**Background**

Subcontract welders join steel and aluminium parts in small batches and move their equipment between halls. They need a laser welding robot cell: a sealed six-axis arm and a tilting turntable on one skid, with the laser equipment aboard. The cell stands in the customer's light-tight cabin, whose door switches belong to the site.

**Goals**

- The arm carries 25 kg at the flange and reaches 1853 mm from its base axis to the wrist centre. It swings at least 300° about its base.
- The table carries 500 kg, fixture included, centred up to 100 mm above the clamping face.
- Work 300 × 280 mm and 180 mm high turns freely at any tilt from 35° toward the front to 80° toward the rear.
- The arm has 3.5 litres of covered room near its elbow for small valves and sensor amplifiers.

**Constraints**

- Volume: 40 cells a year.
- Standing footprint with the arm folded: at most 3.8 × 2.1 m. Mass without work: at most 2.5 t. It moves in one lift, by crane or fork truck.
- Tool face: ISO 9409-1-50-4-M6. The 4 kW welding head weighs 14 kg; its fibre, water and signal lines come in a 58 mm conduit.
- Bought units aboard: controller 660 × 640 × 550 mm, switch cabinet 675 × 270 × 690 mm, laser rack 680 × 680 × 860 mm, chiller 760 × 760 × 1235 mm.
- Supply: 400 V three-phase.
- Weld dust and hose spray must not reach the arm's motors, gears or cables.
- One emergency stop is 0.9 to 1.2 m above the floor and outside the head's reach.
- The maker machines, cuts, folds and welds metal in house. Regional suppliers offer castings, forgings, mouldings, gears, heat treatment, grinding, coating, electronics and drives.

## Design

## What the loads ask of each axis

I take the 25 kg payload at the middle of the head, 105 mm before the flange and so 205 mm from J5. Estimated masses are 28 kg for the upper arm, 35 for the elbow, 23 for the forearm and 5 for the wrist.

- J2, stretched level: (28×0.43 + 35×0.93 + 23×1.45 + 5×1.80 + 25×1.98) × 9.81 = 1340 N m.
- J3, forearm level: (35×0.03 + 23×0.53 + 5×0.89 + 25×1.07) × 9.81 = 436 N m.
- J4 and J5: 25 × 9.81 × 0.205 = 50 N m.
- J6, load 100 mm off its axis: 25 N m.
- Tilt at 90°: the load's centre lies 50 + 70 + 58 + 100 = 278 mm from the axis, so 500 × 9.81 × 0.278 = 1364 N m.

## Choices that the limits settle

| Question | Taken | Alternative, and why it loses |
|---|---|---|
| Where the table stands | Side platform, 661 × 882 mm, on a skid of two 1340 mm modules | A third module: 4020 mm long, over the 3.8 m limit |
| J1 to J3 drives | Spur stage before a hollow cycloidal reducer | Motor straight on the 47:1 reducer: 11×47×0.85 = 439 N m, and it blocks the cable way |
| Wrist motors | In the forearm | At the elbow: concentric shafts would fill the 34 mm way that the harness needs |
| Laser conduit | Outside the arm | Inside: 58 mm doesn't pass the 44 mm way through J1 |
| Tilt drive | 171:1 gearhead | J2's drive set: 1318 N m against 1364 |
| Tilt axis | Gearhead locates; far bearing floats | Two fixed bearings: the welded frame would need line boring |

The table's centre lies 1530 mm from J1, within reach. The cabinets stand on the rest of the deck.

## Torque and speed against the motors

| Axis | Ratio | Need, N m | Rated / peak, N m | Motor speed at full axis speed |
|---|---|---|---|---|
| J1 | 115 | acceleration | 1077 / 2645 | 3940 rpm at 205°/s |
| J2 | 141 | 1340 | 1318 / 2700 | 4820 at 205 |
| J3 | 104 | 436 | 424 / 1100 | 4510 at 260 |
| J4 | 66 | 50 | 79 / 216 | 4570 at 415 |
| J5 | 63 | 50 | 72 / 140 | 4360 at 415 |
| J6 | 32.8 | 25 | 37 / 70 | 4800 at 880 |
| Tilt | 171 | 1364 | 1598 / 3200 | 3420 at 120 |
| Turn | 104 | off-centre work | 424 / 1100 | 3300 at 190 |

All the motors are 5000 rpm servos with brakes. J2 and J3 pass their continuous limit by 2 to 3% while they lift 25 kg stretched out. With the head and its adapter, about 16 kg, they need 1160 and 340 N m. The turn drive holds 500 kg up to 424/4905 = 86 mm off centre.

## An arm that is also a cable duct

The upper arm is a cored casting, carried from one side. Its middle is about 155 × 124 mm, with 6.5 mm left at the front and rear flats. J2's peak over about 170 cm³ of section modulus gives 16 MPa, so stiffness and pouring set the wall. Ten M12 screws on a 130 mm circle join it to the reducer: 2700/(0.065×10) = 4.2 kN of friction each.

One harness runs from the connector plate through J1, J2, J3 and J4. It is gripped on both sides of each joint. J1 twists 380 mm of it by 170°, or 447°/m, so the conductors are fine-stranded and only the encoder data pairs are screened.

## Gears in the wrist

Hypoid pairs turn the wrist drives through a right angle; a bevel pair drives the flange. J4 has one oil bath and the wrist another. The wrist pinions run in preloaded taper bearings about 90 mm apart. An aluminium block would grow 90×12×10⁻⁶×40 = 0.04 mm more than the pinions over 40 K and lose the preload. The block is therefore iron, with a steel motor plate.

## When the controller fails to brake

Urethane buffers sit on mild steel pins that bend and are then renewed. J1's 30 mm pin yields fully at 350×30³/6 = 1575 N m, so 1350 J bends it 49°. J1's drive can't do that: 2645/0.150 = 17.6 kN, acting at the middle of the dog's contact, 51 mm up the pin, gives 899 N m, and even at 225 MPa, S235's least yield at this thickness, the pin bears 1013.

## A frame that needs no boring after welding

The left cheek is faced and bored for the gearhead while loose. At the right, a self-aligning bearing sits in a housing that floats 2 mm each way and is tightened last. Weld pull then doesn't bind the axis while the left cheek leans less than 2/510, or 1.2 mm over 300, with the right cheek's hole in its place; the welded frame must be measured for both.

## Materials and processes for 40 cells

| Pieces | Material | Process and what it asks |
|---|---|---|
| Skid, platform, positioner frame, desk | S235 | Laser cut, welded; plain outlines, threads tapped in a jig |
| Turret, upper arm, elbow, forearm, cradle, covers | A356 | Sand cast, milled; mostly 1.5° draft, 3 mm stock |
| Base; wrist gear block | Cast iron | Sand cast, milled; milled from bar |
| Mounting plate; motor plate, J1 dog, fixture | S235; C45 | Milled |
| J4 shaft, hubs, cross shaft, flange, trunnion | 42CrMo4 | Turned, seats ground |
| Spur gears, layshaft | 16MnCr5 | Hobbed, case-hardened; room for the hob to run out |
| Caps and wrist body; J4 housing and head adapter | 6061-T6 | Turned; milled |
| Equipment box | 5052-H32 | Laser cut, folded |
| Shims, other than bought DIN 988 rings | S235 | Laser cut, ground to the measured gap |
| Gaskets; motor collar | NBR; foam | Laser cut |

Motors, reducers, hypoid and bevel pairs, bearings, seals, cabinets and the head are bought.

## Building it and getting back in

1. Weld and paint the skid, platform and desk; fit the mounting plate.
2. Build the turret with J1's drive, add the base from below and bolt both down.
3. Add J2's drive, the upper arm, then the elbow with J3 and J4.
4. Bolt on the forearm through its fork wall. Fit the wrist, then slide in the gear block with both motors.
5. Draw in the harness, close the covers, then fit head, positioner, cabinets and conduit.

With the shoulder cover off, the J1 motor lifts off its pilot and slides out. Once the ring gears are off, the wrist gear block comes out as one unit.

## Check against the brief

| Target | Verdict |
|---|---|
| 25 kg | Held by estimate, but not shown for repeated lifts. At full stretch gear friction helps to hold the load, so J2's motor needs at most 1340/141 = 9.5 of its 11 N m and J3's 436/104 = 4.2 of 4.8. While they lift there, J2 and J3 are 2 to 3% over their continuous rating, and their reducers' 1350 and 450 N m leave only 1 and 3%. The work cycle's r.m.s. torque must be worked out from weighed castings; if it is too high, larger drives are needed |
| Reach 1853 mm | Met: 75 + 905 + √(865² + 120²) = 1853 |
| Base swing 300° | Met for the joint: 340°. To be tested for the conduit, whose loop beside the base must follow that swing |
| Table 500 kg | Met for the tilt drive: 1364 of 1598 N m. Not shown for the turn reducer's bearings, which 500 × 9.81 × 0.228 = 1118 N m tips at 90°; the maker must state what moment they bear, and if it is less, the table needs a larger reducer |
| Work turns, 35° front to 80° rear | Met: 40° to 90°. At 40° the fixture passes the front apron's top with about 19 mm to spare |
| Covered room 3.5 l | Met: 222 × 172 × 115 mm, 4.4 l |
| Footprint | Met: 3.35 × 1.87 m, with foot pads and rear cable |
| Mass 2.5 t | Met by estimate: 2.08 t |
| One lift | To be tested, once the centre of mass and each keyhole's load are worked out. Fork windows are 1340 mm apart and need a wide carriage; the sides also have lifting keyholes |
| Tool face; bought units; 400 V | Met: four M6 on a 50 mm circle, pilot 31.5 mm; the 2680 × 1800 mm deck takes all four units; the mains lead is three-phase, 32 A |
| Dust and spray | To be tested on the closed arm. Only squeezed foam shuts the cover round the J1 motor; if it leaks, a moulded seal must replace it |
| Stop button | Met: 1.09 m high and 2310 mm from J1; the head reaches 1853 + √(272² + 212² + 71²) = 2205 mm |
| 40 a year | The processes suit it, but output isn't shown: the hours per cell must be set against one cell every 52/40 = 1.3 weeks |

Four more weak spots remain. The buyer must say whether the work can live with all but the third, which is for the maker to measure:

- The laser head would strike the forearm, so the controller keeps J5 within ±110°, against ±145° for the bare arm.
- J5 carries J6's bevel pair round. At full speed on both axes the J6 motor could need 4800 + 1420 rpm, so the controller must slow one.
- The fixture's corners pass the left cheek by only 3.8 mm. They must be cut back if the cheek's flatness and the table's run-out can use that up.
- Larger work can strike the positioner's frame, so it needs its own tilt limits in the controller. Whoever sets up the job finds them at creep speed from the pendant, and enters them before the first weld.

design.py (build123d, millimetres) builds the pieces and their assembly, and ends with product, the parts list, where each made piece names the folder of its shop programs. Its other words: bodies: what moves as one, the first standing still; joins: how the copies of a body hold; joints: a tree, each at 0 in the pose drawn; couples: gears, screws, belts and cables; order: each copy with the way it comes from, and how far; show: about six seconds of the product at work; carries: the load of its use; yearly: how many are made in a year; spec: the ratings, loads, sizes and flows of such a product; drives: what moves each axis; tools: tool points with their payload; harnesses: wires and cables with their ends, holds and runs, cut to length. Part 1 of 6:

FILE: design.py
"""Laser cell: a sealed six-axis arm (25 kg, reach 1853) and a tilting turntable on one skid."""

import functools
import math
from bisect import bisect
from collections import defaultdict, namedtuple
from itertools import accumulate

from build123d import *


# ---------------------------------------------------------------- skeleton
DECK = 330  # top of the skid above the floor
MOUNT_T = 60  # mounting plate under the arm
J2_X, J2_Z = 75, 650
UPPER_ARM = 905
J4_Z = 120
FOREARM = 865
WRIST = 100
Q1, Q2, Q3, Q4, Q5, Q6 = 140, 11.5, -16, -61, 47, 51
J3_LIMITS = (-78, 177)  # against the upper arm
BASE_TURN = 90  # the connector plate looks toward the controller
BASE_FRONT = 180  # heading of the middle of J1's travel
TABLE_X, TABLE_Y, TILT_Z = -1057, 1106, 660  # where the positioner's axes cross

WORLD = Location()
F0 = Pos(0, 0, DECK + MOUNT_T)  # base
F1 = F0 * Rot(0, 0, Q1)  # turret: x forward, y toward the motor covers
F2 = F1 * Pos(J2_X, 0, J2_Z) * Rot(0, Q2, 0)  # upper arm: z along it
F3 = F2 * Pos(0, 0, UPPER_ARM) * Rot(0, -Q3, 0)  # elbow: x along the forearm
F4 = F3 * Pos(FOREARM, 0, J4_Z) * Rot(Q4, 0, 0)  # forearm, from the wrist centre
F5 = F4 * Rot(0, -Q5, 0)  # wrist
F6 = F5 * Pos(WRIST, 0, 0) * Rot(Q6, 0, 0)  # flange
FP = Pos(TABLE_X, TABLE_Y, TILT_Z)  # positioner

DRAFT = 1.5
STOCK = 3  # on cast faces that are machined
GASKET_SHEET, GASKET = 1.5, 1.2  # as cut, and squeezed by a fifth
PRESS = 0.1  # interference of pressed pieces
SEAT, SMALL_SEAT = 0.012, 0.01  # interference of bearing seats: N6 in bores, k5 on shafts, and m5 on those under 18
SEAL_GRIP = 0.2  # a seal's rubber jacket is so much larger than its bore
PLAY = 0.04  # clearance of pilots, taken off the shaft
WIDE_PLAY = 0.1  # the same, over 100 across
SLOT_PLAY, SLOT_ROOM = 0.03, 2  # a dowel's slot is so much wider, and longer, than the dowel
LEAD = 0.5  # lead-in chamfer
SHAFT_TAPER, BORE_TAPER = (1, 2.75), (1, 1.73)  # depth and length of the lead-ins for seals: 20 and 30 degrees
SHIM = 1  # nominal: shims and bearing spacers are ground to what is measured at fitting

# Thread: pitch, tap drill, clearance hole, ISO 4762 head, key, counterbore
Metric = namedtuple("Metric", "pitch core clear head key sink")
M = {3: Metric(0.5, 2.5, 3.4, 5.5, 2.5, 6.5), 4: Metric(0.7, 3.3, 4.5, 7, 3, 8), 5: Metric(0.8, 4.2, 5.5, 8.5, 4, 10),
     6: Metric(1, 5, 6.6, 10, 5, 11), 8: Metric(1.25, 6.8, 9, 13, 6, 15), 10: Metric(1.5, 8.5, 11, 16, 8, 18),
     12: Metric(1.75, 10.2, 13.5, 18, 10, 20), 16: Metric(2, 14, 17.5, 24, 14, 26), 20: Metric(2.5, 17.5, 22, 30, 17, 33)}

# ---------------------------------------------------------------- features
# A feature's plane lies on the face that it starts from, with its z pointing out of the metal.
Holes = namedtuple("Holes", "name plane spots d depth tap through sink ream", defaults=(0, True, None, False))
Cut = namedtuple("Cut", "name plane outline depth above fit seal", defaults=(0, 0, False, False))  # above: stock over the plane; seal: one slides into this fit
Disc = namedtuple("Disc", "d x y", defaults=(0, 0))
Patch = namedtuple("Patch", "x0 x1 y0 y1 r", defaults=(0,))
X, Y, Z = Vector(1, 0, 0), Vector(0, 1, 0), Vector(0, 0, 1)


def facing(way, x=0, y=0, z=0):
    """The plane through a point that looks along an axis. Its own axes are: +x (y, z), -x (-y, z), +y (-x, z), -y (x, z), +z (x, y), -z (x, -y)."""
    across, out = {"+x": (Y, X), "-x": (-Y, -X), "+y": (-X, Y), "-y": (X, -Y), "+z": (X, Z), "-z": (X, -Z)}[way]
    return Plane((x, y, z), across, out)


def polar(r, angle, x=0, y=0):
    return x + r * math.cos(math.radians(angle)), y + r * math.sin(math.radians(angle))


def bolt_circle(d, count, start=0.0, x=0, y=0):
    return [polar(d / 2, start + 360 * k / count, x, y) for k in range(count)]


def grid(xs, ys):
    return [(x, y) for x in xs for y in ys]


def seen(spots, on, by):
    """Spots of the plane `on`, as the parallel plane `by` counts them."""
    return [tuple(by.to_local_coords(on.from_local_coords(spot)))[:2] for spot in spots]


def tapped(name, plane, spots, size, depth, through=False):
    return Holes(name, plane, spots, M[size].core, depth, size, through)


def clearance(name, plane, spots, size, depth, sunk=0):
    return Holes(name, plane, spots, M[size].clear, depth, sink=(M[size].sink, sunk) if sunk else None)


def reamed(name, plane, spots, d, depth, through=False):
    return Holes(name, plane, spots, d, depth, through=through, ream=True)


def hole_and_slot(name, plane, spots, d, depth, through=False):
    """For two dowels that stand in the other piece: a reamed hole locates, and a slot that points at it clocks, whatever their distance."""
    hole, (first, second) = reamed(name, plane, spots[:1], d, depth, through), map(plane.from_local_coords, spots)
    with BuildSketch() as slot:
        SlotOverall(d + SLOT_ROOM, d + SLOT_PLAY)
    return [hole, Cut("dowel slot", Plane(second, first - second, plane.z_dir), slot.sketch, sized_depth(hole))]


def drill_d(holes):
    return holes.d - holes.ream * (0.2 if holes.d <= 13 else 0.5)


def drill_depth(holes):
    """Blind threads are drilled three pitches deeper, blind reamed holes 1.5 mm."""
    return holes.depth + (0 if holes.through else 3 * M[holes.tap].pitch if holes.tap else 1.5 * holes.ream)


def sized_depth(holes):
    """A reamer goes a little further than the pin."""
    return holes.depth + holes.ream * (0.5 if holes.through else 1)


def outline_of(*outlines):
    """The sketch of discs and patches together."""
    alike = defaultdict(list)
    for o in outlines:
        if isinstance(o, Disc):
            alike[o.d, 0, 0].append((o.x, o.y))
        else:
            alike[o.x1 - o.x0, o.y1 - o.y0, o.r].append(((o.x0 + o.x1) / 2, (o.y0 + o.y1) / 2))
    with BuildSketch() as sketch:
        for (w, h, r), middles in alike.items():
            with Locations(middles):
                RectangleRounded(w, h, r) if r else Rectangle(w, h) if h else Circle(w / 2)
    return sketch.sketch


def polygon_of(corners, r=0):
    """The sketch of a polygon with rounded corners."""
    area = sum(a[0] * b[1] - a[1] * b[0] for a, b in zip(corners, [*corners[1:], corners[0]]))
    with BuildSketch() as sketch:
        Polygon(*(corners if area > 0 else corners[::-1]), align=None)
        if r:
            fillet(sketch.vertices(), r)
    return sketch.sketch


def hexagon(across):
    with BuildSketch() as sketch:
        RegularPolygon(across / 2, 6, major_radius=False)
    return sketch.sketch


def revolved(profile):
    """A solid of revolution about z from (diameter, z) corners."""
    with BuildPart() as part:
        revolve(Face(Wire.make_polygon([(d / 2, 0, z) for d, z in profile])), Axis.Z)
    return part.part


def pad(plane, outline, height, draft=0.0, mode=Mode.ADD):
    """Extrudes a disc, patch or sketch from a plane, in the part being built."""
    sketch = outline_of(outline) if isinstance(outline, tuple) else outline
    extrude(plane * sketch, height, taper=draft, mode=mode)


def block(x0, x1, y0, y1, z0, z1, r=0, mode=Mode.ADD):
    pad(Plane.XY.offset(z0), Patch(x0, x1, y0, y1, r), z1 - z0, mode=mode)


def hole_shape(holes):
    d = holes.tap or holes.d
    mouth = [(holes.sink[0], 0), (holes.sink[0], -holes.sink[1]), (d, -holes.sink[1])] if holes.sink else [(d, 0)]
    if holes.through:
        return revolved([(0, 0), *mouth, (d, -holes.depth), (0, -holes.depth)])
    pilot, full, deep = drill_d(holes), sized_depth(holes), drill_depth(holes)
    runout = [(pilot, -full), (pilot, -deep)] if deep > full else []
    return revolved([(0, 0), *mouth, (d, -full), *runout, (0, -deep - 0.3 * pilot)])


def cut_shape(cut):
    o = cut.outline
    if cut.fit:
        deep, long = BORE_TAPER if cut.seal else (LEAD, LEAD)
        return cut.plane.location * Pos(o.x, o.y) * revolved([(0, 0), (o.d + 2 * deep, 0), (o.d, -long), (o.d, -cut.depth), (0, -cut.depth)])
    floor = cut.plane.offset(-cut.depth) * (outline_of(o) if isinstance(o, tuple) else o).face()
    return Solid.extrude(floor, cut.plane.z_dir * (cut.depth + cut.above))


def machine(features):
    """Cuts faces, seats, pockets and holes from the part being built."""
    if cuts := [cut_shape(f) for f in features if isinstance(f, Cut)]:
        add(cuts, mode=Mode.SUBTRACT)
    if holes := [f.plane.location * Pos(*spot) * hole for f in features if isinstance(f, Holes) for hole in [hole_shape(f)] for spot in f.spots]:
        add(holes, mode=Mode.SUBTRACT)


# A turned piece: from z0, (diameter, z where it ends) for each step outside and inside; an inside diameter of 0 is solid. tapers: the z of edges that a seal's lip slides over
Round = namedtuple("Round", "z0 outside inside tapers", defaults=((), ()))


def contour(z0, steps, side, tapers=()):
    """The corners of a stepped outside (side 1) or bore (-1), with a lead-in on every edge that stands out."""
    corners = []
    for k, (d, z) in enumerate(steps):
        for n, end, inward in ((k - 1, z0, 1), (k + 1, z, -1)):
            rise = side * (d - steps[n][0]) if 0 <= n < len(steps) else math.inf
            deep, long = SHAFT_TAPER if end in tapers else (rise / 2, 1) if rise <= 1.5 else [min(LEAD, rise / 4)] * 2
            foot = [(d - 2 * side * deep, end)] if rise > 2 * deep + 0.3 else []
            corners += [(d, end)] if not d or rise <= 0 else [*foot, (d, end + inward * long)][::inward]
        z0 = z
    return corners


def turned(piece):
    inside = piece.inside or [(0, piece.outside[-1][1])]
    return revolved(contour(piece.z0, piece.outside, 1, piece.tapers) + contour(piece.z0, inside, -1)[::-1])


# ---------------------------------------------------------------- sculpted bodies
def flanks(corners, y, drafts):
    """The faces (point, normal) round an outline of (x, z) corners, counter-clockwise, each leaning in by its draft as y grows."""
    faces = []
    for k, (a, b) in enumerate(zip(corners, [*corners[1:], corners[0]])):
        out = Vector(b[1] - a[1], 0, a[0] - b[0]).normalized()
        faces.append(((a[0], y, a[1]), out + Y * math.tan(math.radians(drafts[k] if isinstance(drafts, list) else drafts))))
    return faces


def blended(faces, r, wall=0.0):
    """A convex body between faces (point, normal), all edges blended with radius r; with wall, the room inside it."""
    with BuildPart() as part:
        Box(4000, 4000, 4000)
        for point, normal in faces:
            split(bisect_by=Plane(point, z_dir=normal).offset(-r), keep=Keep.BOTTOM)
        offset(amount=r - wall, kind=Kind.ARC)
    return part.part


def section_at(x, y0, y1, half, n):
    """A section across x, from y0 to y1 and 2 x half high; n: 2 an ellipse, 6 nearly square. Both halves have draft from z = 0."""
    y, wide, edges = (y0 + y1) / 2, (y1 - y0) / 2, []
    lean = math.tan(math.radians(DRAFT)) * half
    turns = [k * math.pi / 400 for k in range(401)]
    rise = [math.sin(t) ** (2 / n) if 0 < k < 400 else 0 for k, t in enumerate(turns)]
    for high in (half, -half):
        fine = [Vector(x, y + (wide - lean * r) * math.copysign(abs(math.cos(t)) ** (2 / n), math.cos(t)), high * r) for t, r in zip(turns, rise)]
        run = [0, *accumulate((b - a).length for a, b in zip(fine, fine[1:]))]
        spots = [(bisect(run, s := run[-1] * k / 16) - 1, s) for k in range(1, 16)]
        points = [fine[0], *(fine[i] + (fine[i + 1] - fine[i]) * ((s - run[i]) / (run[i + 1] - run[i])) for i, s in spots), fine[-1]]
        ways = [Vector(0, -lean, way * high).normalized() * (run[-1] / 16) for way in (1, -1)]
        edges.append(Edge.make_spline(points, ways, parameters=list(range(17)), scale=False))
    return Wire(edges)


def barrel_end(x, y0, y1, r, n, way):
    """Rows that close a link with a barrel of radius r about y at x; way -1 at its start, 1 at its end."""
    rows = [(x + way * r * math.sqrt(1 - f * f), y0, y1, r * f, n) for f in (0.12, 0.2, 0.3, 0.4, 0.5, 0.6, 0.7, 0.8, 0.87, 0.93, 0.97, 0.99, 1)]
    return rows[::-way]


def lofted(rows, count=36):
    """A smooth solid along x through rows (x, y0, y1, half height, n), spaced evenly so that it doesn't bulge."""
    steps = [math.hypot(b[0] - a[0], max(abs(v - u) for u, v in zip(a[1:4], b[1:4]))) for a, b in zip(rows, rows[1:])]
    rates = [[(v - u) / h for u, v in zip(a, b)] for a, b, h in zip(rows, rows[1:], steps)]
    slopes = [rates[0], *([2 * p * q / (p + q) if p * q > 0 else 0 for p, q in zip(a, b)] for a, b in zip(rates, rates[1:])), rates[-1]]
    sections = []
    for i in range(count):
        s, k = i * sum(steps) / (count - 1), 0
        while k < len(steps) - 1 and s > steps[k]:
            s, k = s - steps[k], k + 1
        t, h = s / steps[k], steps[k]
        sections.append(section_at(*((1 + 2 * t) * (1 - t) ** 2 * a + t * (1 - t) ** 2 * h * p + t * t * (3 - 2 * t) * b + t * t * (t - 1) * h * q
                                     for a, b, p, q in zip(rows[k], rows[k + 1], slopes[k], slopes[k + 1]))))
    return Solid.make_loft(sections)


def boss(plane, pull, d, depth, stock=STOCK, mode=Mode.ADD):
    """A round boss that lies in the parting: it reaches depth behind a machined face, and its two ends are low roofs, for draft."""
    r = d / 2 + 1
    crown = r * math.tan(math.radians(DRAFT))
    with BuildPart() as part:
        pad(Plane.XZ.offset(-r), polygon_of([(-r, -depth), (0, -depth - crown), (r, -depth), (r, stock - 1), (0, stock - 1 + crown), (-r, stock - 1)]), 2 * r)
        Cylinder(d / 2, 4 * (depth + stock), rotation=(0, 0, 90), mode=Mode.INTERSECT)
    add(Plane(plane.origin, pull, plane.z_dir).location * part.part, mode=mode)


def both_ways(plane, outline, up, down, draft=DRAFT, mode=Mode.ADD):
    """A pad with draft to both sides of the parting plane."""
    face = plane * (outline_of(outline) if isinstance(outline, tuple) else outline).face()
    extrude(face, up, taper=draft, mode=mode)
    extrude(-face, down, taper=draft, mode=mode)


# ---------------------------------------------------------------- standard parts
# Cap screws are of class 12.9 and go in with thread locker; plugs, motor flanges and machined joints get liquid sealant. Neither is drawn
WASHERS = {4: (12, 1.6), 5: (15, 2), 6: (18, 3), 8: (24, 3.5), 10: (20, 2.5), 12: (24, 3)}  # hardened: on shaft ends, and under the upper arm's bolts
LOCK_WASHERS = {4: (8, 0.5), 6: (11, 0.7)}  # DIN 6798 A, pressed flat
KEY_RISE = {3: 1.2, 4: 1.5, 5: 2, 6: 2.5}  # DIN 6885: how far a key of that width stands out of its shaft
KEY_GAP = 0.3
POST_AF, POST_STUD = 10, 10  # M6 hexagon spacers, which the harness is tied or clipped to
CLIP_T, CLIP_REACH = 2, 8


def make_screw(size, length):
    """ISO 4762."""
    head, edge = M[size].head, size / 10
    with BuildPart() as part:
        add(revolved([(0, -length), (size, -length), (size, 0), (head, 0), (head, size - edge), (head - 2 * edge, size), (0, size)]))
        with BuildSketch(Plane.XY.offset(size)):
            RegularPolygon(M[size].key / 2, 6, major_radius=False)
        extrude(amount=-0.55 * size, mode=Mode.SUBTRACT)
    return part.part


def make_ring(bore, outside, width):
    with BuildPart() as part:
        pad(Plane.XY, Disc(outside), width)
        if bore:
            pad(Plane.XY, Disc(bore), width, mode=Mode.SUBTRACT)
    return part.part


def make_washer(size):
    return make_ring(size + 0.4, *WASHERS[size])


def make_lock_washer(size):
    return make_ring(size + 0.4, *LOCK_WASHERS[size])


def make_shim(bore, outside):
    """DIN 988."""
    return make_ring(bore + 0.1, outside - 0.1, SHIM)


def make_nut(size, across, height):
    """ISO 4032."""
    with BuildPart() as part:
        with BuildSketch():
            RegularPolygon(across / 2, 6, major_radius=False)
            Circle(size / 2, mode=Mode.SUBTRACT)
        extrude(amount=height)
    return part.part


def make_turned(piece, features=()):
    with BuildPart() as part:
        add(turned(piece))
        machine(features)
    return part.part


def make_dowel(d, length):
    return make_turned(Round(0, [(d, length)]))


def make_key(width, length):
    """DIN 6885 A, lying along y."""
    with BuildPart() as part:
        with BuildSketch():
            SlotOverall(length, width, rotation=90)
        extrude(amount=width)
    return part.part


def make_inner_ring(bore, outside, width):
    return make_ring(bore, bore + 0.32 * (outside - bore), width)


def make_outer_ring(bore, outside, width):
    """With its rolling elements and cage, which stand back from the faces."""
    race, land = bore + 0.32 * (outside - bore) + 0.06, bore + 0.68 * (outside - bore)
    return revolved([(race, 0.3), (land, 0.3), (land, 0), (outside, 0), (outside, width), (land, width), (land, width - 0.3), (race, width - 0.3)])


def make_lip_seal(shaft, outside, width):
    """The lip is drawn 0.1 into its shaft."""
    t = (outside - shaft) / 4
    return revolved([(outside + SEAL_GRIP, 0), (outside + SEAL_GRIP, width), (shaft + t / 2, width), (shaft - 0.2, 0.3 * width), (shaft + t, 0.2 * width),
                     (shaft + 1.4 * t, 0.7 * width), (outside - t, 0.7 * width), (outside - t, 0)])


def make_end_cover(d, width):
    return make_ring(0, d + SEAL_GRIP, width)


def make_circlip(groove):
    """DIN 471, 40 x 1.75."""
    eyes = grid((-4.5, 4.5), (groove / 2 + 2.6,))
    return make_plate(pierced(outline_of(Disc(groove + 6.6, 0, -1.1), *discs(6.5, eyes)), Disc(groove), Patch(-1.5, 1.5, 0, groove), *discs(2.5, eyes)), 1.75)


def make_o_ring(bore, cord):
    with BuildPart() as part:
        Torus((bore + cord) / 2, cord / 2)
    return part.part


def post_thread(length, size=6):
    return tapped("head", Plane.XY.offset(length), [(0, 0)], size, min(12, length - 3), True)


def make_post(length, size=6, across=POST_AF, stud=POST_STUD):
    """Male-female hexagon spacer."""
    with BuildPart() as part:
        with BuildSketch():
            RegularPolygon(across / 2, 6, major_radius=False)
        extrude(amount=length)
        pad(Plane.XY, Disc(size), -stud)
        machine([post_thread(length, size)])
    return part.part


def make_cable_clip(d):
    """Rubber-lined clip for a bundle along y, with a tab for an M6 screw."""
    with BuildPart() as part:
        block(-7, CLIP_REACH, -7, 7, 0, CLIP_T)
        add(facing("-y", CLIP_REACH + d / 2, 7, CLIP_T / 2).location * make_ring(d, d + 4, 14))
        machine([clearance("screw", Plane.XY.offset(CLIP_T), [(0, 0)], 6, CLIP_T)])
    return part.part


def make_buffer(d, height, size, stud):
    """A stop buffer on its pin, or a cap on its threaded stud."""
    with BuildPart() as part:
        pad(Plane.XY, Disc(d), height)
        fillet(part.edges().sort_by(Axis.Z)[-1], d / 8)
        pad(Plane.XY, Disc(size), -stud)
    return part.part


def make_eyebolt():
    """DIN 580, M8."""
    with BuildPart() as part:
        add(revolved([(0, -13), (8, -13), (8, 0), (20, 0), (18, 6), (0, 6)]))
        with Locations(Pos(0, 0, 18.5) * Rot(90, 0, 0)):
            Torus(14, 4)
    return part.part


def panel_screws(plane, spots, d=8):
    """The heads of a bought unit's own screws, on the part being built."""
    head = make_plate(outline_of(Disc(d)) - hexagon(0.4 * d), d / 4)
    add([plane.location * Pos(*spot) * head for spot in spots])


def make_screw_plug():
    """M10, with a collar and a hexagon socket."""
    with BuildPart() as part:
        add(revolved([(0, -8), (10, -8), (10, 0), (15, 0), (15, 3), (0, 3)]))
        with BuildSketch(Plane.XY.offset(3)):
            RegularPolygon(2.5, 6, major_radius=False)
        extrude(amount=-5, mode=Mode.SUBTRACT)
    return part.part


# ---------------------------------------------------------------- servo motors
# The flange face is z = 0, the shaft points to +z and the two sockets to +x.
Servo = namedtuple("Servo", "tag sold frame stator brake encoder flange pilot circle screw bolt shaft reach key end grams torque peak amps plug signal_plug", defaults=("Micro-Fit 2x4",))
BIG = Servo("Big", "AC servo motor 2.9 kW 11 N m 5000 rpm 400 V, frame 130, with shaft seal, 24 V brake and absolute encoder", 130, 104, 46, 50, 12, 110, 145, 8, 30, 19, 32, 6, 8, 10500, 11, 27, 6.5, "Mini-Fit 2x3")
MID = Servo("Mid", "AC servo motor 1.4 kW 4.8 N m 5000 rpm 400 V, frame 100, with shaft seal, 24 V brake and absolute encoder", 100, 95, 28, 37, 10, 80, 115, 6, 25, 14, 26, 5, 6, 5200, 4.8, 14, 4.2, "Mini-Fit 2x3")
SMALL = Servo("Small", "AC servo motor 0.5 kW 1.6 N m 5000 rpm 400 V, frame 60, with shaft seal, 24 V brake and absolute encoder", 60, 80, 28, 27, 7, 50, 70, 4, 14, 9, 28, 3, 4, 1600, 1.6, 4.8, 1.6, "Micro-Fit 2x3")
# The positioner's motors have no cover over them: they are sealed, and take round screw plugs.
TILT_SERVO, TURN_SERVO = (s._replace(tag=tag, sold=s.sold + ", IP67", plug=plug, signal_plug="M12 8") for s, tag, plug in ((BIG, "Tilt", "M23 8"), (MID, "Turn", "M17 7")))
SHAFT_SHOULDER = 3  # the pinion's seat starts this far from the flange face
SOCKETS = {"Mini-Fit 2x3": (14.2, 10, 9.2), "Micro-Fit 2x3": (10.3, 7.3, 6.2), "Micro-Fit 2x4": (13.3, 7.3, 6.2)}
ROUND_SOCKETS = {"M23 8": 26, "M17 7": 20, "M12 8": 15}  # the first two have 630 V power inserts with a leading earth pin


def brake_d(servo):
    return round(0.77 * servo.frame)


def encoder_d(servo):
    return min(66, brake_d(servo) - 2)


def power_socket(servo):
    return facing("+x", brake_d(servo) / 2 + 1, 0, -servo.stator - servo.brake / 2)


def encoder_socket(servo):
    return facing("+x", encoder_d(servo) / 2 + 1, 0, -servo.stator - servo.brake - servo.encoder / 2 + 2)


def socket(mouth, plug):
    """A round receptacle or a shrouded header on the part being built."""
    if plug in ROUND_SOCKETS:
        return pad(mouth, Disc(ROUND_SOCKETS[plug]), -8)
    w, h, deep = SOCKETS[plug]
    pad(mouth, Patch(-w / 2 - 2, w / 2 + 2, -h / 2 - 2, h / 2 + 2), -deep - 1)
    pad(mouth, Patch(-w / 2, w / 2, -h / 2, h / 2), -deep, mode=Mode.SUBTRACT)


def shaft_key(d, width, z, length):
    """The key that a bought shaft comes with, on its +x side."""
    add(key_place(d, width, z) * make_key(width, length))


def key_place(d, width, z):
    return facing("+x", d / 2 + KEY_RISE[width] - width, 0, z).location


def shaft_thread(servo):
    return tapped("end screw", Plane.XY.offset(servo.reach), [(0, 0)], servo.end, 2.5 * servo.end, True)


def make_stator(servo):
    half, room = servo.frame / 2, round(0.55 * servo.frame)
    with BuildPart() as part:
        block(-half, half, -half, half, -servo.flange, 0, servo.frame / 7)
        with BuildSketch(Plane.XY.offset(-servo.flange)):
            RegularPolygon(half - 1.5, 8, major_radius=False, rotation=22.5)
        extrude(amount=servo.flange - servo.stator)
        pad(Plane.XY, Disc(servo.pilot - PLAY), 2.5)
        pad(Plane.XY.offset(3), Disc(servo.shaft + 6.06), -servo.stator - 3, mode=Mode.SUBTRACT)
        pad(Plane.XY.offset(-14), Disc(room + 1), 26 - servo.stator, mode=Mode.SUBTRACT)
        machine([clearance("flange", Plane.XY, bolt_circle(servo.circle, 4, 45), servo.screw, servo.flange)])
    return part.part


def make_rotor(servo):
    journal, drum = servo.shaft + 6, round(0.55 * servo.frame)
    with BuildPart() as part:
        add(turned(Round(-servo.stator - servo.brake - 8, [(journal, 12.1 - servo.stator), (drum, -14.1), (journal, SHAFT_SHOULDER), (servo.shaft, servo.reach)])))
        shaft_key(servo.shaft, servo.key, (SHAFT_SHOULDER + servo.reach) / 2, servo.reach - 7)
        machine([shaft_thread(servo)])
    return part.part


def make_brake(servo):
    with BuildPart() as part:
        add(Pos(0, 0, -servo.stator - servo.brake) * make_ring(servo.shaft + 6.4, brake_d(servo), servo.brake))
        socket(power_socket(servo), servo.plug)
    return part.part


def make_encoder(servo):
    seat = Plane.XY.offset(-servo.stator - servo.brake)
    with BuildPart() as part:
        pad(seat, Disc(encoder_d(servo)), -servo.encoder)
        fillet(part.edges().sort_by(Axis.Z)[0], 6)
        pad(seat, Disc(servo.shaft + 7), -9, mode=Mode.SUBTRACT)
        socket(encoder_socket(servo), servo.signal_plug)
    return part.part


def motor_threads(servo, plane, depth, through=False):
    return tapped("motor screws", plane, bolt_circle(servo.circle, 4, 45), servo.screw, depth, through)


# ---------------------------------------------------------------- hollow cycloidal reducers
# The output face is z = 0, the motor's side +z. seat: the case's flange; ceiling and face: the housing's gear chamber and motor face.
Reducer = namedtuple("Reducer", "tag sold d seat length spigot case_circle case_screw case_grip case_bolt out_d out_circle out_screw out_count pilot bore gear ceiling face ratio peak grams")
LARGE = Reducer("Large", "hollow cycloidal reducer 260, 47 to 1, 1350 N m, with angular contact main bearings", 260, 66, 90, 218, 240, 10, 47, 60, 196, 130, 12, 10, 90, 58, 18, 115, 135, 47, 2700, 17000)
COMPACT = Reducer("Compact", "hollow cycloidal reducer 180, 33 to 1, 450 N m, with angular contact main bearings", 180, 45, 65, 150, 166, 6, 33, 45, 134, 96, 10, 8, 70, 48, 14, 86, 102, 33, 1100, 7500)
CASE_GAP, CORD = 4, 3
TUBE_WALL, TUBE_SEAT, TUBE_GRIP = 3, 13, 0.04  # the steel cable tubes are hardened and ground where their seals run


def input_d(reducer):
    return reducer.bore + 22


def tube_d(reducer):
    return reducer.bore - 8


def output_threads(reducer):
    return tapped("output screws", facing("-z"), bolt_circle(reducer.out_circle, reducer.out_count, 90 + 180 / reducer.out_count), reducer.out_screw, 20, True)


def input_threads(reducer):
    return tapped("gear screws", Plane.XY.offset(reducer.length + 5), bolt_circle(reducer.bore + 11, 6), 5, 12, True)


def make_reducer_case(r):
    groove = r.spigot - 5
    with BuildPart() as part:
        add(turned(Round(CASE_GAP, [(r.d, r.seat), (r.spigot - WIDE_PLAY, r.length)], [(r.out_d + 0.08, 24), (r.out_d + 6.08, r.seat - 4), (r.out_d + 0.08, r.length)])))
        add(Pos(0, 0, r.seat + 6) * make_ring(groove, r.spigot + 1, CORD + 1), mode=Mode.SUBTRACT)
        machine([clearance("case screws", facing("-z", z=CASE_GAP), bolt_circle(r.case_circle, 12, 15), r.case_screw, r.seat - CASE_GAP, r.seat - CASE_GAP - r.case_grip)])
    return part.part


def make_reducer_output(r):
    with BuildPart() as part:
        add(turned(Round(-5, [(r.pilot - PLAY, 0), (r.out_d, 24.05), (r.out_d + 6, r.seat - 4.05), (r.out_d, r.length - 1)], [(r.bore, 22), (input_d(r) + 4.08, 30), (input_d(r) + 0.08, r.length - 1)])))
        machine([output_threads(r)])
    return part.part


def make_reducer_input(r):
    return make_turned(Round(22.05, [(input_d(r) + 4, 29.95), (input_d(r), r.length + 5)], [(r.bore, r.length + 5)]), [input_threads(r)])


def cable_tube(r):
    end = r.ceiling + TUBE_SEAT
    return Round(-7, [(tube_d(r), r.ceiling), (tube_d(r) + TUBE_GRIP, end)], [(tube_d(r) - 2 * TUBE_WALL, end)])


# ---------------------------------------------------------------- spur gears
# teeth from z0 to z1 on a turned blank; bore: the diameter that fits; key: its keyway's width
Gear = namedtuple("Gear", "module teeth z0 z1 blank bore key features", defaults=(0, ()))
PRESSURE_ANGLE, BACKLASH = 20, 0.05  # backlash in modules


def tip_d(module, teeth):
    return module * (teeth + 2)


def involute(base, r):
    """The angle by which an involute has turned on its way out to radius r."""
    slope = math.acos(min(base / r, 1))
    return math.degrees(math.tan(slope) - slope)


def toothed(module, teeth, angle=PRESSURE_ANGLE, above=1.1, below=1.25, backlash=BACKLASH):
    """An involute gear's outline, with a tooth on +x. above and below: the teeth's height about the pitch circle, in modules."""
    pitch = module * teeth / 2
    root, tip, base = pitch - below * module, pitch + above * module, pitch * math.cos(math.radians(angle))
    foot, half = max(root, base), math.degrees((math.pi / 2 - backlash) / teeth) + involute(base, pitch)
    edges = []
    for k in range(teeth):
        at = lambda r, side, n=k: polar(r, 360 * n / teeth + side * (half - involute(base, r)))
        for side in (-1, 1):
            edges.append(Edge.make_three_point_arc(at(foot, side), at((foot + tip) / 2, side), at(tip, side)))
            if foot > root:
                edges.append(Edge.make_line(at(root, side), at(foot, side)))
        edges += [Edge.make_three_point_arc(at(tip, -1), at(tip, 0), at(tip, 1)), Edge.make_line(at(root, 1), at(root, -1, k + 1))]
    return Face(Wire(edges))


def keyway_top(gear):
    return gear.bore / 2 + KEY_RISE[gear.key] + KEY_GAP


def make_gear(gear):
    rim = outline_of(Disc(tip_d(gear.module, gear.teeth) + 4)) - toothed(gear.module, gear.teeth)
    with BuildPart() as part:
        add(turned(gear.blank))
        extrude(Pos(0, 0, gear.z0) * rim, gear.z1 - gear.z0, dir=Z, mode=Mode.SUBTRACT)
        if gear.key:
            block(0, keyway_top(gear), -gear.key / 2, gear.key / 2, gear.blank.z0, gear.blank.outside[-1][1], mode=Mode.SUBTRACT)
        machine(gear.features)
    return part.part


def motor_pinion(servo, module, teeth, z0, z1):
    """Keyed to the motor's shaft; z counts from the motor's flange. A long one takes the end screw in a recess."""
    bore = [(servo.shaft, servo.reach + 1), (WASHERS[servo.end][0] + 3, z1)] if z1 > servo.reach + 4 else [(servo.shaft, z1)]
    return Gear(module, teeth, z0, z1, Round(SHAFT_SHOULDER, [(round(1.8 * servo.shaft), z0), (tip_d(module, teeth), z1)], bore), servo.shaft, servo.key)


def centre_gear(r, module, teeth):
    """Centred on the reducer's input and screwed to it; z as for the reducer."""
    z0, seat = r.length + 3, input_threads(r)
    z1, web = z0 + r.gear, z0 + 8
    blank = Round(z0, [(tip_d(module, teeth), z1)], [(input_d(r), z0 + 2), (r.bore, web), (module * teeth - 24, z1)])
    return Gear(module, teeth, z0, z1, blank, input_d(r), 0, [clearance("screws", Plane.XY.offset(web), seat.spots, 5, 6)])


# A main drive: motor, spur stage and hollow reducer. plane: the reducer's place in its housing; angle: where the motor stands; spin: where its sockets look.
Drive = namedtuple("Drive", "tag reducer servo pinion wheel plane angle spin")


def main_drive(tag, r, servo, module, teeth, plane, angle, spin):
    far = r.face - r.length - 2
    return Drive(tag, r, servo, motor_pinion(servo, module, teeth[0], far - r.gear - 3, far), centre_gear(r, module, teeth[1]), plane, angle, spin)


def motor_plane(drive):
    apart = drive.pinion.module * (drive.pinion.teeth + drive.wheel.teeth) / 2
    return Plane(drive.plane.location * Pos(*polar(apart, drive.angle), drive.reducer.face) * Rot(0, 0, drive.spin))


def from_output(drive, z):
    return Plane(drive.plane.location * facing("-z", z=z).location)


def case_threads(drive):
    r = drive.reducer
    return tapped("reducer screws", from_output(drive, r.seat), bolt_circle(r.case_circle, 12, 15), r.case_screw, r.case_bolt - r.case_grip + 1.6 * M[r.case_screw].pitch)


def drive_motor_threads(drive):
    return motor_threads(drive.servo, motor_plane(drive), drive.reducer.face - drive.reducer.ceiling + 4)


def drive_seats(drive):
    """What a housing has machined for its main drive."""
    r, seat, ceiling, motor = drive.reducer, from_output(drive, drive.reducer.seat), from_output(drive, drive.reducer.ceiling), motor_plane(drive)
    return [Cut("gear chamber", seat, Disc(tip_d(*drive.wheel[:2]) + 5), r.ceiling - r.seat),
            Cut("reducer pilot", seat, Disc(r.spigot), r.length - r.seat + 1, fit=True),
            Cut("cable way", drive.plane.offset(r.face), Disc(tube_d(r) - 2 * TUBE_WALL), r.face - r.ceiling - TUBE_SEAT + 1),
            Cut("tube seat", ceiling, Disc(tube_d(r)), TUBE_SEAT, fit=True),
            case_threads(drive),
            Cut("pinion chamber", motor, Disc(tip_d(*drive.pinion[:2]) + 6), drive.pinion.z1 + 2),
            Cut("motor pilot", motor, Disc(drive.servo.pilot), 3, fit=True),
            drive_motor_threads(drive)]


def output_seats(r, plane, thickness):
    """What a link has machined for a reducer's output, which stands on the plane."""
    return [Cut("reducer pilot", plane, Disc(r.pilot), thickness + 1, fit=True),
            clearance("output screws", plane, output_threads(r).spots, r.out_screw, thickness + 1)]


# ---------------------------------------------------------------- hypoid and bevel pairs
# Lapped pairs from a gear maker, in closed oil baths. A shim behind each ring and bevel gear sets their backlash.
# Ring: z = 0 is its back, the teeth look to +z. The pinion's axis runs along +x, at height over that and offset toward +y.
# module: the normal one; lead: the angle of the pinion's right-handed teeth
Hypoid = namedtuple("Hypoid", "teeth starts module lead outside inside web height offset bore circle screw count")
J4_HYPOID = Hypoid(45, 3, 1.6, 19, 106, 78, 6, 18, 25, 44, 56, 6, 8)
J5_HYPOID = Hypoid(45, 3, 1.1, 17, 80, 58, 5, 13, 17, 28, 40, 5, 10)
J6_HYPOID = Hypoid(39, 4, 1.25, 28, 80, 58, 5, 13, 10, 18, 28, 5, 6)
HYPOID_TIP, HYPOID_ROOT, CROWN = 0.85, 1.1, 0.01  # in modules
LAPPED_PLAY = 0.02


def ring_spots(h):
    return bolt_circle(h.circle, h.count, 180 / h.count)


def pinion_pitch_d(h):
    return h.starts * h.module / math.sin(math.radians(h.lead))


def mesh_z(h):
    """How far along the pinion the pitch point lies."""
    cos, sin = polar(1, h.lead)
    return (h.teeth * h.module / 2 - h.offset * cos) / sin


def make_hypoid_ring(h, hub=None):
    """Each gap follows the track that a tooth of the pinion draws on the turning ring, and is crowned toward its ends; one lies on the pitch point."""
    base, pitch, z0 = h.teeth * h.module / 2, h.height - pinion_pitch_d(h) / 2, mesh_z(h)
    top = pitch + HYPOID_TIP * h.module
    radii = [h.inside / 2 - 1 + k * (h.outside - h.inside + 4) / 12 for k in range(7)]

    def flank(r, rise, side):
        z = math.sqrt(r ** 2 - h.offset ** 2)
        half = math.pi * h.module / 4 + rise * math.tan(math.radians(PRESSURE_ANGLE)) + LAPPED_PLAY / 2 + CROWN * (r - math.hypot(z0, h.offset)) ** 2 / h.module
        return *polar(r, math.degrees(math.atan2(h.offset, z) + ((z - z0) * math.cos(math.radians(h.lead)) + side * half) / base)), pitch + rise

    def gap(rise):
        left, right = ([flank(r, rise, side) for r in radii] for side in (1, -1))
        return Wire([Edge.make_spline(left), Edge.make_line(left[-1], right[-1]), Edge.make_spline(right[::-1]), Edge.make_line(right[0], left[0])])

    cutter = Solid.make_loft([gap(-HYPOID_ROOT * h.module), gap(h.module)], True)
    with BuildPart() as part:
        add(revolved([(h.bore + 2 * LEAD, h.web), (h.bore, h.web - LEAD), (h.bore, 0), (h.outside, 0), (h.outside, top), (h.inside, top), (h.inside, h.web)]))
        add([Rot(0, 0, 360 * k / h.teeth) * cutter for k in range(h.teeth)], mode=Mode.SUBTRACT)
        if hub:
            add(turned(hub))
        machine([clearance("screws", Plane.XY.offset(h.web), ring_spots(h), h.screw, h.web + 5)])
    return part.part


def make_ring_shim(h, outside):
    return make_plate(pierced(outline_of(Disc(outside)), Disc(h.bore + 0.4), *discs(M[h.screw].clear, ring_spots(h))), SHIM)


# Pinion shaft: z counts from the ring's axis. head: where the teeth begin and end; key: shaft diameter, width, middle, length
PinionShaft = namedtuple("PinionShaft", "pair head steps key")
J4_PINION = PinionShaft(J4_HYPOID, (29, 51), [(19, 53), (25, 60), (20 + SEAT, 82.5), (17 + SMALL_SEAT, 132.75)], (20, 6, 71, 20))
J5_PINION = PinionShaft(J5_HYPOID, (24, 39), [(14.5, 60), (15 + SMALL_SEAT, 72.75), (20, 119), (15 + SMALL_SEAT, 164)], (15, 5, 129, 16))
J6_PINION = PinionShaft(J6_HYPOID, (25, 41), [*J5_PINION.steps[:2], (20, 133), J5_PINION.steps[3]], (15, 5, 143, 16))
J4_PINION_THREAD = tapped("end screw", Plane.XY.offset(J4_PINION.steps[-1][1]), [(0, 0)], 8, 20, True)


def keyseat(d, width, z, length):
    return Cut("keyseat", facing("+x", d / 2, 0, z), Patch(-width / 2, width / 2, -length / 2, length / 2, width / 2 - 0.01), width - KEY_RISE[width])


def make_hypoid_pinion(p):
    h, (z0, z1) = p.pair, p.head
    cos, sin = polar(1, h.lead)
    twist = 360 * cos / (math.pi * h.module * h.starts)  # degrees a millimetre
    across = math.degrees(math.atan(math.tan(math.radians(PRESSURE_ANGLE)) / sin))
    section = Pos(0, 0, z0) * Rot(0, 0, twist * (z0 - mesh_z(h))) * toothed(h.module / sin, h.starts, across, HYPOID_TIP * sin, HYPOID_ROOT * sin, 0)
    with BuildPart() as part:
        add(Solid.extrude_linear_with_rotation(section, (0, 0, z0), (0, 0, z1 - z0), twist * (z1 - z0)))
        add(turned(Round(z1, p.steps)))
        machine([keyseat(*p.key)._replace(above=1), *([J4_PINION_THREAD] if p is J4_PINION else [])])
    return part.part


# z counts from the point where the axes cross. The hexagons are pressed in, so that they have no backlash; they bear J6's peak at 105 and 55 MPa.
Bevel = namedtuple("Bevel", "teeth mate front back hub hexagon screw")
BEVEL_PINION, BEVEL_GEAR = Bevel(15, 24, 19.5, 40, 21, 13, 6), Bevel(24, 15, 13.2, 42, 38, 19, 8)
BEVEL_MODULE, BEVEL_FACE, HEX_GRIP = 2.25, 10, 0.02


def hex_end(b):
    return b.back + 0.3


def bevel_thread(b):
    return tapped("end screw", facing("-z", z=b.front + 0.5), [(0, 0)], b.screw, 2.5 * b.screw)


def make_bevel(b):
    """Straight teeth, whose flanks are spherical involutes."""
    m, pitch = BEVEL_MODULE, math.atan2(b.teeth, b.mate)
    cone, base = m * math.hypot(b.teeth, b.mate) / 2, math.asin(math.sin(pitch) * math.cos(math.radians(PRESSURE_ANGLE)))
    root, tip = pitch - math.atan(1.25 * m / cone), pitch + math.atan(m / cone)
    sunk = root - 0.02
    foot = max(sunk, base)

    def unrolled(slope):
        return math.acos(math.cos(slope) / math.cos(base)) / math.sin(base) - math.acos(math.tan(base) / math.tan(slope)) if slope > base else 0

    def corner(slope, side):
        half = (math.pi - LAPPED_PLAY / m) / (2 * b.teeth) + unrolled(pitch) - unrolled(slope)
        ray = Vector(*polar(math.sin(slope), side * math.degrees(half)), math.cos(slope))
        return ray * (cone / ray.dot(Vector(math.sin(pitch), 0, math.cos(pitch))))

    def section(f):
        left, right = ([corner(foot + (tip - foot) * (k / 5) ** 1.5, side) * f for k in range(6)] for side in (1, -1))
        stem = [right[0], *([corner(sunk, side) * f for side in (-1, 1)] if foot > sunk else []), left[0]]
        return Wire([Edge.make_spline(left), Edge.make_line(left[-1], right[-1]), Edge.make_spline(right[::-1]), *map(Edge.make_line, stem, stem[1:])])

    tooth = Solid.make_loft([section(0.995), section(1.005 - BEVEL_FACE / cone)], True)
    heel = corner(root, 0)
    with BuildPart() as part:
        add(revolved([(0, b.front), (2 * b.front * math.tan(root), b.front), (2 * heel.X, heel.Z), (2 * heel.X - 2, heel.Z + 2), (b.hub, heel.Z + 2), (b.hub, b.back), (0, b.back)]))
        add([Rot(0, 0, 360 * k / b.teeth) * tooth for k in range(b.teeth)])
        pad(Plane.XY, hexagon(b.hexagon), b.back, mode=Mode.SUBTRACT)
    return part.part


def make_bevel_shaft(piece, b, features):
    """Turned, with a hexagon for a bevel gear on its end."""
    with BuildPart() as part:
        add(turned(piece))
        pad(Plane.XY, outline_of(Disc(b.hub)) - hexagon(b.hexagon + HEX_GRIP), hex_end(b), mode=Mode.SUBTRACT)
        machine(features)
    return part.part


# ---------------------------------------------------------------- sheet metal
def make_plate(sketch, t, features=()):
    with BuildPart() as part:
        extrude(sketch, t, dir=Z)
        machine(features)
    return part.part


def pierced(sketch, *openings):
    """A sketch less discs and patches."""
    with BuildSketch() as flat:
        add(sketch)
        if openings:
            add(outline_of(*openings), mode=Mode.SUBTRACT)
    return flat.sketch


def discs(d, spots):
    return [Disc(d, x, y) for x, y in spots]


# A folded U along x, with its web on z = 0 and an inside radius of one thickness. leg: a leg's outline (x, z); holes are discs.
Channel = namedtuple("Channel", "t width leg web_holes leg_holes", defaults=((),))


def make_channel(c):
    half, high = c.width / 2, max(z for x, z in c.leg) + 20
    with BuildPart() as part:
        pad(facing("+x", -1000), Patch(-half, half, 0, high, 2 * c.t), 2000)
        pad(facing("+x", -1000), Patch(c.t - half, half - c.t, c.t, high + 20, c.t), 2000, mode=Mode.SUBTRACT)
        pad(facing("-y", y=c.width), polygon_of(c.leg), 2 * c.width, mode=Mode.INTERSECT)
        if c.web_holes:
            pad(Plane.XY, outline_of(*c.web_holes), c.t, mode=Mode.SUBTRACT)
        if c.leg_holes:
            pad(facing("-y", y=c.width), outline_of(*c.leg_holes), 2 * c.width, mode=Mode.SUBTRACT)
    return part.part


def rim_outline(piece, plane):
    """The face with which a cover lies on the plane, as a flat sketch."""
    faces = [f for f in piece.faces().filter_by(plane) if abs(plane.to_local_coords(f.center()).Z) < 0.01]
    return plane.to_local_coords(max(faces, key=lambda f: f.area))


# ---------------------------------------------------------------- the skin of each link
# Base
BASE_FOOT, BASE_FOOT_T, BASE_D, BASE_H, BASE_WALL, BASE_TOP = 392, 22, 372, 275, 9, 20
BASE_PORT_X = 186  # face of the connector plate


@functools.cache
def base_skin():
    with BuildPart() as flare:
        add(revolved([(0, BASE_FOOT_T), (452, BASE_FOOT_T), (400, 44), (BASE_D - 8, 84), (0, 84)]))
        pad(Plane.XY, Patch(4 - BASE_FOOT / 2, BASE_FOOT / 2 - 4, 4 - BASE_FOOT / 2, BASE_FOOT / 2 - 4), 90, DRAFT, Mode.INTERSECT)
    with BuildPart() as part:
        pad(Plane.XY, Disc(BASE_D), BASE_H + STOCK, DRAFT)
        fillet(part.edges().sort_by(Axis.Z)[-1], 14)
        pad(Plane.XY, Patch(100, BASE_PORT_X + 8, -92, 92, 10), 248, DRAFT)  # pad for the connector plate
        pad(Plane.XY.offset(-STOCK), Patch(-BASE_FOOT / 2 - 1, BASE_FOOT / 2 + 1, -BASE_FOOT / 2 - 1, BASE_FOOT / 2 + 1, 26), BASE_FOOT_T + STOCK + 1, DRAFT)
        add(flare.part)
    return part.part


# Turret
TURRET_SEAT, TURRET_FOOT = 341, 410  # the turret base's two faces
TURRET_D = 316
J1_MOTOR_ANGLE = 82
J1_MOTOR = polar(145, J1_MOTOR_ANGLE)
PINION_SLOT = 14  # to be changed, the J1 motor is lifted off its pilot, drawn out from under the turret, and lifted clear
J2_FACE, J2_SEAT, SHOULDER_RIM, J2_MOTOR_FACE = -26, 40, 75, 109  # along y
SHOULDER_RING = 286
SHOULDER = [(-86, 413), (100, 413), (258, 468), (258, 716), (140, 772), (-15, 772), (-86, 712)]  # the cover's outline at its rim
SHOULDER_DRAFTS = [DRAFT, DRAFT, DRAFT, DRAFT, 5, 3, 6]
SHOULDER_END, SHOULDER_R, COVER_WALL = 333, 30, 4.5
SHOULDER_BEVELS = [((2, SHOULDER_END, 0), (-1, 1, 0)), ((0, SHOULDER_END, 492), (0, 0.7, -1)), ((0, SHOULDER_END, 718), (0, 0.8, 1))]


@functools.cache
def turret_base_skin():
    """Parted at its top face."""
    # Its side is one cone, without a lip at the foot, so that the pattern draws
    top = facing("-z", z=TURRET_FOOT + STOCK)
    x, y = J1_MOTOR
    with BuildPart() as part:
        pad(top, Disc(TURRET_D), TURRET_FOOT - TURRET_SEAT + 2 * STOCK, 4)
        pad(top, Patch(x - 67, x + 67, -y - 67, -y + 67, 20), 24, DRAFT)  # motor pad
        pad(top, Patch(x - 63, x + 63, -y - 63 - PINION_SLOT, -y + 63, 60), 62, 6)  # pinion chamber
        pad(top, Patch(-200, -110, -105, 100, 14), 36, DRAFT)  # ledge for the conduit clamps and the stop dog
        pad(top, Patch(-198, -166, -102, 97, 12), TURRET_FOOT - TURRET_SEAT + 2 * STOCK, 3)
        pad(top, Patch(-180, -120, -22, 22, 10), TURRET_FOOT - TURRET_SEAT + 2 * STOCK, 3)
    return part.part


def shoulder_body(wall=0.0):
    ends = [((0, SHOULDER_END, 0), Y), ((0, -40, 0), -Y)]
    return blended(flanks(SHOULDER, SHOULDER_RIM, SHOULDER_DRAFTS) + ends + SHOULDER_BEVELS, SHOULDER_R, wall)


TURRET_PLATE = [(-118, 406), (150, 406), (262, 462), (262, 720), (140, 776), (-18, 776), (-92, 714), (-118, 600)]
TURRET_BUTTRESS = [(-118, 406), (150, 406), (186, 426), (186, 506), (20, 506), (-64, 590), (-64, 690), (-97, 690), (-118, 600)]
J2_NOSE = [(-104, 500), (-104, 606), (-141, 581), (-141, 556)]  # stands square in the way of the J2 buffer
TURRET_HEEL = [(-112, 406), (122, 406), (108, 440), (44, 502), (-80, 502), (-112, 470)]
TURRET_POCKET = [(-102, 509), (-4, 509), (-84, 589), (-102, 589)]
SHOULDER_SCREWS = [(-97, 470), (-97, 580), (-88, 722), (10, 781), (132, 782), (267, 690), (267, 500)]

@functools.cache
def turret_skin():
    """Parted just behind the J2 reducer's seat."""
    parting = facing("-y", y=J2_SEAT - STOCK)
    front = SHOULDER_RIM - J2_SEAT + 2 * STOCK
    with BuildPart() as part:
        extrude(-(parting * polygon_of(TURRET_PLATE, 12).face()), front, taper=DRAFT)
        for x, z, d in [(J2_X, J2_Z, SHOULDER_RING)] + [(x, z, 24) for x, z in SHOULDER_SCREWS[2:]]:
            pad(facing("+y", x, J2_SEAT - STOCK, z), Disc(d), front, DRAFT)
        gears = facing("+y", J2_X, SHOULDER_RIM, J2_Z)
        pad(gears, Disc(178), J2_MOTOR_FACE - SHOULDER_RIM + STOCK, DRAFT)
        pad(gears, Patch(-166, -30, -66, 66, 22), J2_MOTOR_FACE - SHOULDER_RIM + STOCK, DRAFT)
        pad(parting, polygon_of(TURRET_BUTTRESS, 12), 54, DRAFT)
        both_ways(parting, polygon_of(J2_NOSE, 4), 53, 8)
        pad(parting, polygon_of(TURRET_HEEL, 12), 125, 1.2)
        pad(facing("+y", y=J2_SEAT - 60), polygon_of([(-x, z) for x, z in TURRET_POCKET], 9), 54, 3, Mode.SUBTRACT)
        pad(facing("-y", J2_X, J2_MOTOR_FACE + STOCK, J2_Z), Disc(98, 100), 18, 4, Mode.SUBTRACT)
    return part.part


# Upper arm: rows along it (place, y from, y to, half width, fullness)
J3_FACE = -150
ARM_CAPS = (-162, -244)  # faces of the caps at J2 and J3
ARM_WALL = 9
ARM_HUBS = [(0, -160, -32, 114, 5), (UPPER_ARM, -228, -156, 82, 5)]
ARM_ROWS = [(60, -160, -32, 110, 5), (140, -158, -32, 98, 5), (240, -162, -36, 85, 5), (330, -174, -50, 80, 5), (690, -250, -128, 79, 5), (775, -266, -149, 79.5, 5), (845, -250, -156, 80.5, 5)]
ARM_FLATS = [(92, 200), (77.5, 350), (77.5, 1000), (120, 1000), (120, 200)]  # the front and rear edges are flat
ARM_PAD_X = 115  # flats on the shoulder hub, for the vise
ARM_PAD, ARM_PADS = Patch(-40, 40, -30, 30, 8), [Plane((side * (ARM_PAD_X - 10), -94, 20), Z, X * side) for side in (1, -1)]
ALONG_ARM = Plane((0, 0, 0), Z, -X)


@functools.cache
def upper_arm_body(wall=0):
    def thinner(x, y0, y1, half, n):
        return x, y0 + wall, y1 - wall, half - wall, n

    low, high = (thinner(*hub) for hub in ARM_HUBS)
    return ALONG_ARM.location * lofted(barrel_end(*low, -1) + [thinner(*row) for row in ARM_ROWS] + barrel_end(*high, 1), 48)


# Elbow
J3_SEAT, J3_MOTOR_FACE = -105, -48
ELBOW = [(-80, -122), (-52, -150), (112, -146), (154, -88), (142, 36), (68, 130), (-44, 126), (-80, 88)]
ELBOW_END, ELBOW_R, ELBOW_WALL = 197, 24, 8
ELBOW_LUGS = [(-87, -75), (-87, 70), (161, -80), (159, 25)]
ELBOW_BEVELS = [((112, ELBOW_END, 20), (1, 0.3, 0.45))]
J4_SLANT, RIM_OFF = 30, 84  # the J4 drive slants down; the cover's rim is square to it, this far from the J4 axis
SLANT = Vector(0, math.cos(math.radians(J4_SLANT)), -math.sin(math.radians(J4_SLANT)))
ELBOW_RIM = Plane(Vector(0, 0, J4_Z) + SLANT * RIM_OFF, X, SLANT)  # its y points down the slope
NOSE_X, NOSE_Y, BARREL_D = 310, 78, 134
NOSE = [(200, 78), (240, 47), (NOSE_X + 5, 47), (NOSE_X + 5, 204), (200, 204)]
ELBOW_BACK = [(-78, -112), (-54, -138), (60, -138), (130, -36), (126, 48), (56, 126), (-43, 124), (-78, 87)]
GUSSET = [(130, -100), (195, -60), (280, 62), (280, 120), (130, 120)]
GUSSET_ROOMS = [[(110, -84), (140, -82), (188, -52), (254, 43), (110, 43)], [(184, -57), (254, 43), (184, 43)]]
J3_STOP_R = 112
J3_DOG_SPOTS = [polar(J3_STOP_R, -90 - limit + beyond) for limit, beyond in zip(J3_LIMITS, (13, -13))]
J4_FILLER = (45, 140)
BOX = Patch(-38, 188, -88, 88)
BOX_Z, BOX_H = 189, 119


def elbow_cover_body(wall=0.0):
    ends = [((0, ELBOW_END, 0), Y), ((0, -140, 0), -Y)]
    return blended(flanks(ELBOW, 0, DRAFT) + ends + ELBOW_BEVELS, ELBOW_R, wall)


def elbow_lug(x, z, r):
    """A round-ended lug that runs into the wall."""
    return Patch(x - r - 22 * (x > 0), x + r + 14 * (x < 0), z - r, z + r, r - 1)


def two_sided(corners, y0, y1, r, *bevels):
    return blended(flanks(corners, 0, 2) + flanks(corners, 0, -2) + [((0, y1, 0), Y), ((0, y0, 0), -Y), *bevels], r)


@functools.cache
def elbow_skin():
    """Parted through the J4 axis. The tub runs on past the slanted rim: that part is the core's print."""
    with BuildPart() as part:
        both_ways(facing("-y"), polygon_of(ELBOW, ELBOW_R), 60, 125)
        both_ways(facing("-y"), polygon_of(ELBOW_BACK, 20), STOCK - J3_SEAT, 10)
        both_ways(facing("-y"), Disc(190), STOCK - J3_SEAT, 125)
        for x, z in J3_DOG_SPOTS:
            pad(facing("-y"), Disc(42, x, z), STOCK - J3_SEAT, DRAFT)
        for x, z in ELBOW_LUGS:
            both_ways(facing("-y"), elbow_lug(x, z, 11), 60, 125)
        both_ways(facing("-y"), Patch(24, 210, 170, BOX_Z + STOCK, 4), 22, 22)  # pad under the box
        pad(facing("-y"), Disc(28, *J4_FILLER), BARREL_D / 2 + STOCK, DRAFT)
        add(facing("+x", z=J4_Z).location * revolved([(0, -22), (70, -20), (BARREL_D, 22), (BARREL_D, 250), (0, 250)]))
        add(two_sided(NOSE, -NOSE_Y, NOSE_Y, 5, *(((0, side * 52, J4_Z - 52), (0, side, -1)) for side in (1, -1))))
        add(two_sided(GUSSET, -62, 48, 12))
    return part.part


# Forearm: rows along it from the wrist centre
FOREARM_REAR, FOREARM_RIM, FORK_X, FORK_Y, CAP_Y = -538, 60, -108, 47, 102
FOREARM_ROWS = [(FOREARM_REAR + 6, -56, 56, 56, 2), (-490, -60, 57, 55, 2.2), (-440, -76, 70, 53, 2.8), (-380, -108, 92, 53, 3.6), (-300, -140, 108, 53, 4.4),
                (-250, -143, 112, 54, 4.6), (-160, -128, 112, 55, 5), (-70, -110, 112, 55, 6)]
FOREARM_TIP = (0, -100, 112, 55, 7)
FOREARM_WALL, FOREARM_FLAT = 6, 53.5
SIDE_COVER = [(-452, -16), (-370, -45), (-230, -52), (0, -53), (0, 53), (-230, 52), (-370, 45), (-452, 16)]
MOTOR_HUMP = [(-425, -12), (-335, -38), (-120, -38), (-120, 38), (-335, 38), (-425, 12)]
PINION_HUMP = [(-189, -42), (-20, -42), (-20, 42), (-189, 42)]
MOTOR_HUMP_Y, PINION_HUMP_Y = 87, 110


@functools.cache
def forearm_body(wall=0):
    def thinner(x, y0, y1, half, n):
        return x, y0 + wall, y1 - wall, half - wall, n

    return lofted([thinner(*row) for row in FOREARM_ROWS] + barrel_end(*thinner(*FOREARM_TIP), 1))


def side_cover_humps(wall=0.0):
    back = ((0, 20, 0), -Y)
    return [blended(flanks(MOTOR_HUMP, 80, DRAFT) + [back, ((0, MOTOR_HUMP_Y, 0), Y), ((-315, MOTOR_HUMP_Y, 0), (-0.14, 1, 0))], 8, wall),
            blended(flanks(PINION_HUMP, 90, DRAFT) + [back, ((0, PINION_HUMP_Y, 0), Y)], 10, wall)]


# ---------------------------------------------------------------- base
J1 = main_drive("J1", LARGE, BIG, 2, (42, 103), Plane.XY.offset(BASE_H), J1_MOTOR_ANGLE, 0)
J2 = main_drive("J2", LARGE, BIG, 2, (25, 75), facing("+y", J2_X, J2_FACE, J2_Z), 180, -90)
J3 = main_drive("J3", COMPACT, MID, 1.5, (26, 82), facing("+y", y=J3_FACE), -90, 90)

BASE_BOLTS = grid((-172, 172), (-172, 172))
PORT = facing("+x", BASE_PORT_X, 0, 136)  # the connector plate and all on it
PORT_PLATE, PORT_WINDOW, PORT_T = Patch(-80, 80, -106, 106, 8), Patch(-64, 64, -90, 90, 12), 4.76
PORT_THREADS = tapped("plate screws", PORT, grid((-72, 0, 72), (-98, 98)) + grid((-72, 72), (-36, 36)), 5, 10)
# The controller brakes each axis short of its stops. If it fails, the stops' mild steel pins bend, at about 350 MPa, and are then renewed
# At full speed, rotors included, J1's 1350 J bend its pin by 49 degrees and J3's 360 J its two by 22; J2's urethane and pin take 1340 J at about 65.
# Their seats then bear 175, 150 and 195 MPa. No drive's peak torque bends a pin through.
Buffer = namedtuple("Buffer", "d height pin deep")
J1_BUFFER, J2_BUFFER, J3_BUFFER, PIN_GRIP = Buffer(36, 62, 30, 60), Buffer(56, 46, 25, 60), Buffer(30, 42, 20, 48), 0.04
J1_STOP_R = 150
J1_STOP = Cut("buffer seat", facing("+z", 0, J1_STOP_R, BASE_H), Disc(J1_BUFFER.pin), J1_BUFFER.deep + 1, fit=True)
BASE_DOWELS = reamed("dowels", facing("-z"), [(104, 176), (-104, -176)], 12, 11)  # two pins run through the mounting plate into deck and base
BASE_EARTH = tapped("earth screw", Plane.XY.offset(BASE_FOOT_T + 1), [(187, -142)], 6, 13)
BASE_FEATURES = [
    Cut("foot", facing("-z"), Patch(-205, 205, -205, 205), above=STOCK),
    clearance("foot screws", facing("-z"), BASE_BOLTS, 16, BASE_FOOT_T + 1), BASE_DOWELS, BASE_EARTH,
    Cut("top", Plane.XY.offset(BASE_H), Disc(BASE_D), above=STOCK),
    *output_seats(LARGE, Plane.XY.offset(BASE_H), BASE_TOP), J1_STOP,
    Cut("connector face", PORT, Patch(-110, 110, -109, 125, 10), above=9),
    Cut("connector window", PORT, PORT_WINDOW, 32), PORT_THREADS]


def base_room():
    with BuildPart() as part:
        pad(Plane.XY.offset(-STOCK), Disc(BASE_D - 2 * BASE_WALL), BASE_H - BASE_TOP + STOCK, DRAFT)
        fillet(part.edges().sort_by(Axis.Z)[-1], 12)
        pad(facing("-z", z=BASE_H), Patch(-31, 31, -BASE_D / 2 - 20, 31 - J1_STOP_R, 30), J1_BUFFER.deep, DRAFT, Mode.SUBTRACT)  # boss for the stop
        pad(facing("-z", BASE_PORT_X, 0, BASE_H), Patch(-21, 21, -100, 100), BASE_H + STOCK, 1, Mode.SUBTRACT)  # backs the connector plate's screws
    return part.part


def make_stop_buffer(b):
    return make_buffer(b.d, b.height, b.pin + PIN_GRIP, b.deep)


def make_base():
    with BuildPart() as part:
        add(base_skin())
        add(base_room(), mode=Mode.SUBTRACT)
        machine(BASE_FEATURES)
    return part.part


# On the connector plate, whose inner face is z = 0
PORT_TOP = Plane.XY.offset(PORT_T)
# Heavy-duty housings to EN 175301-801: size 16B for the power and 6B for the signals, so that neither hood goes on the other inlet.
Inlet = namedtuple("Inlet", "at flange screws cutout hood gland")
POWER_INLET, SIGNAL_INLET = Inlet((0, -10), 113, 103, 82, 93.5, 38), Inlet((22, -68), 80, 70, 48, 60, 26)
INLETS = {"Inlet": POWER_INLET, "Signal inlet": SIGNAL_INLET}
INLET_W, INLET_ROWS, CUTOUT_W, INLET_H, INSERT_L, HOOD_H, GLAND_H = 43, 32, 35, 28, 8, 72, 26
BOARD_AT, BOARD_SIZE, BOARD_T, BOARD_LIFT = (16, 52), (66, 86), 1.6, 10  # the board lies crosswise
BOARD_SCREWS = grid((-28, 28), (-38, 38))
BATTERY_AT, BATTERY_SCREWS = (0, 56), [(-58, 0), (58, 0)]
BATTERY_LEAD = (-42, 56)
BASE_POST_AT = (-30, -56)
INLET_THREADS = tapped("inlet screws", PORT_TOP, [(i.at[0] + u * i.screws, i.at[1] + v * INLET_ROWS) for i in INLETS.values() for u, v in grid((-0.5, 0.5), (-0.5, 0.5))], 4, PORT_T, True)
BATTERY_THREADS = tapped("battery box screws", PORT_TOP, [(BATTERY_AT[0] + u, BATTERY_AT[1] + v) for u, v in BATTERY_SCREWS], 4, PORT_T, True)
BOARD_THREADS = tapped("board spacers", PORT_TOP, [(BOARD_AT[0] + u, BOARD_AT[1] + v) for v, u in BOARD_SCREWS], 3, PORT_T, True)
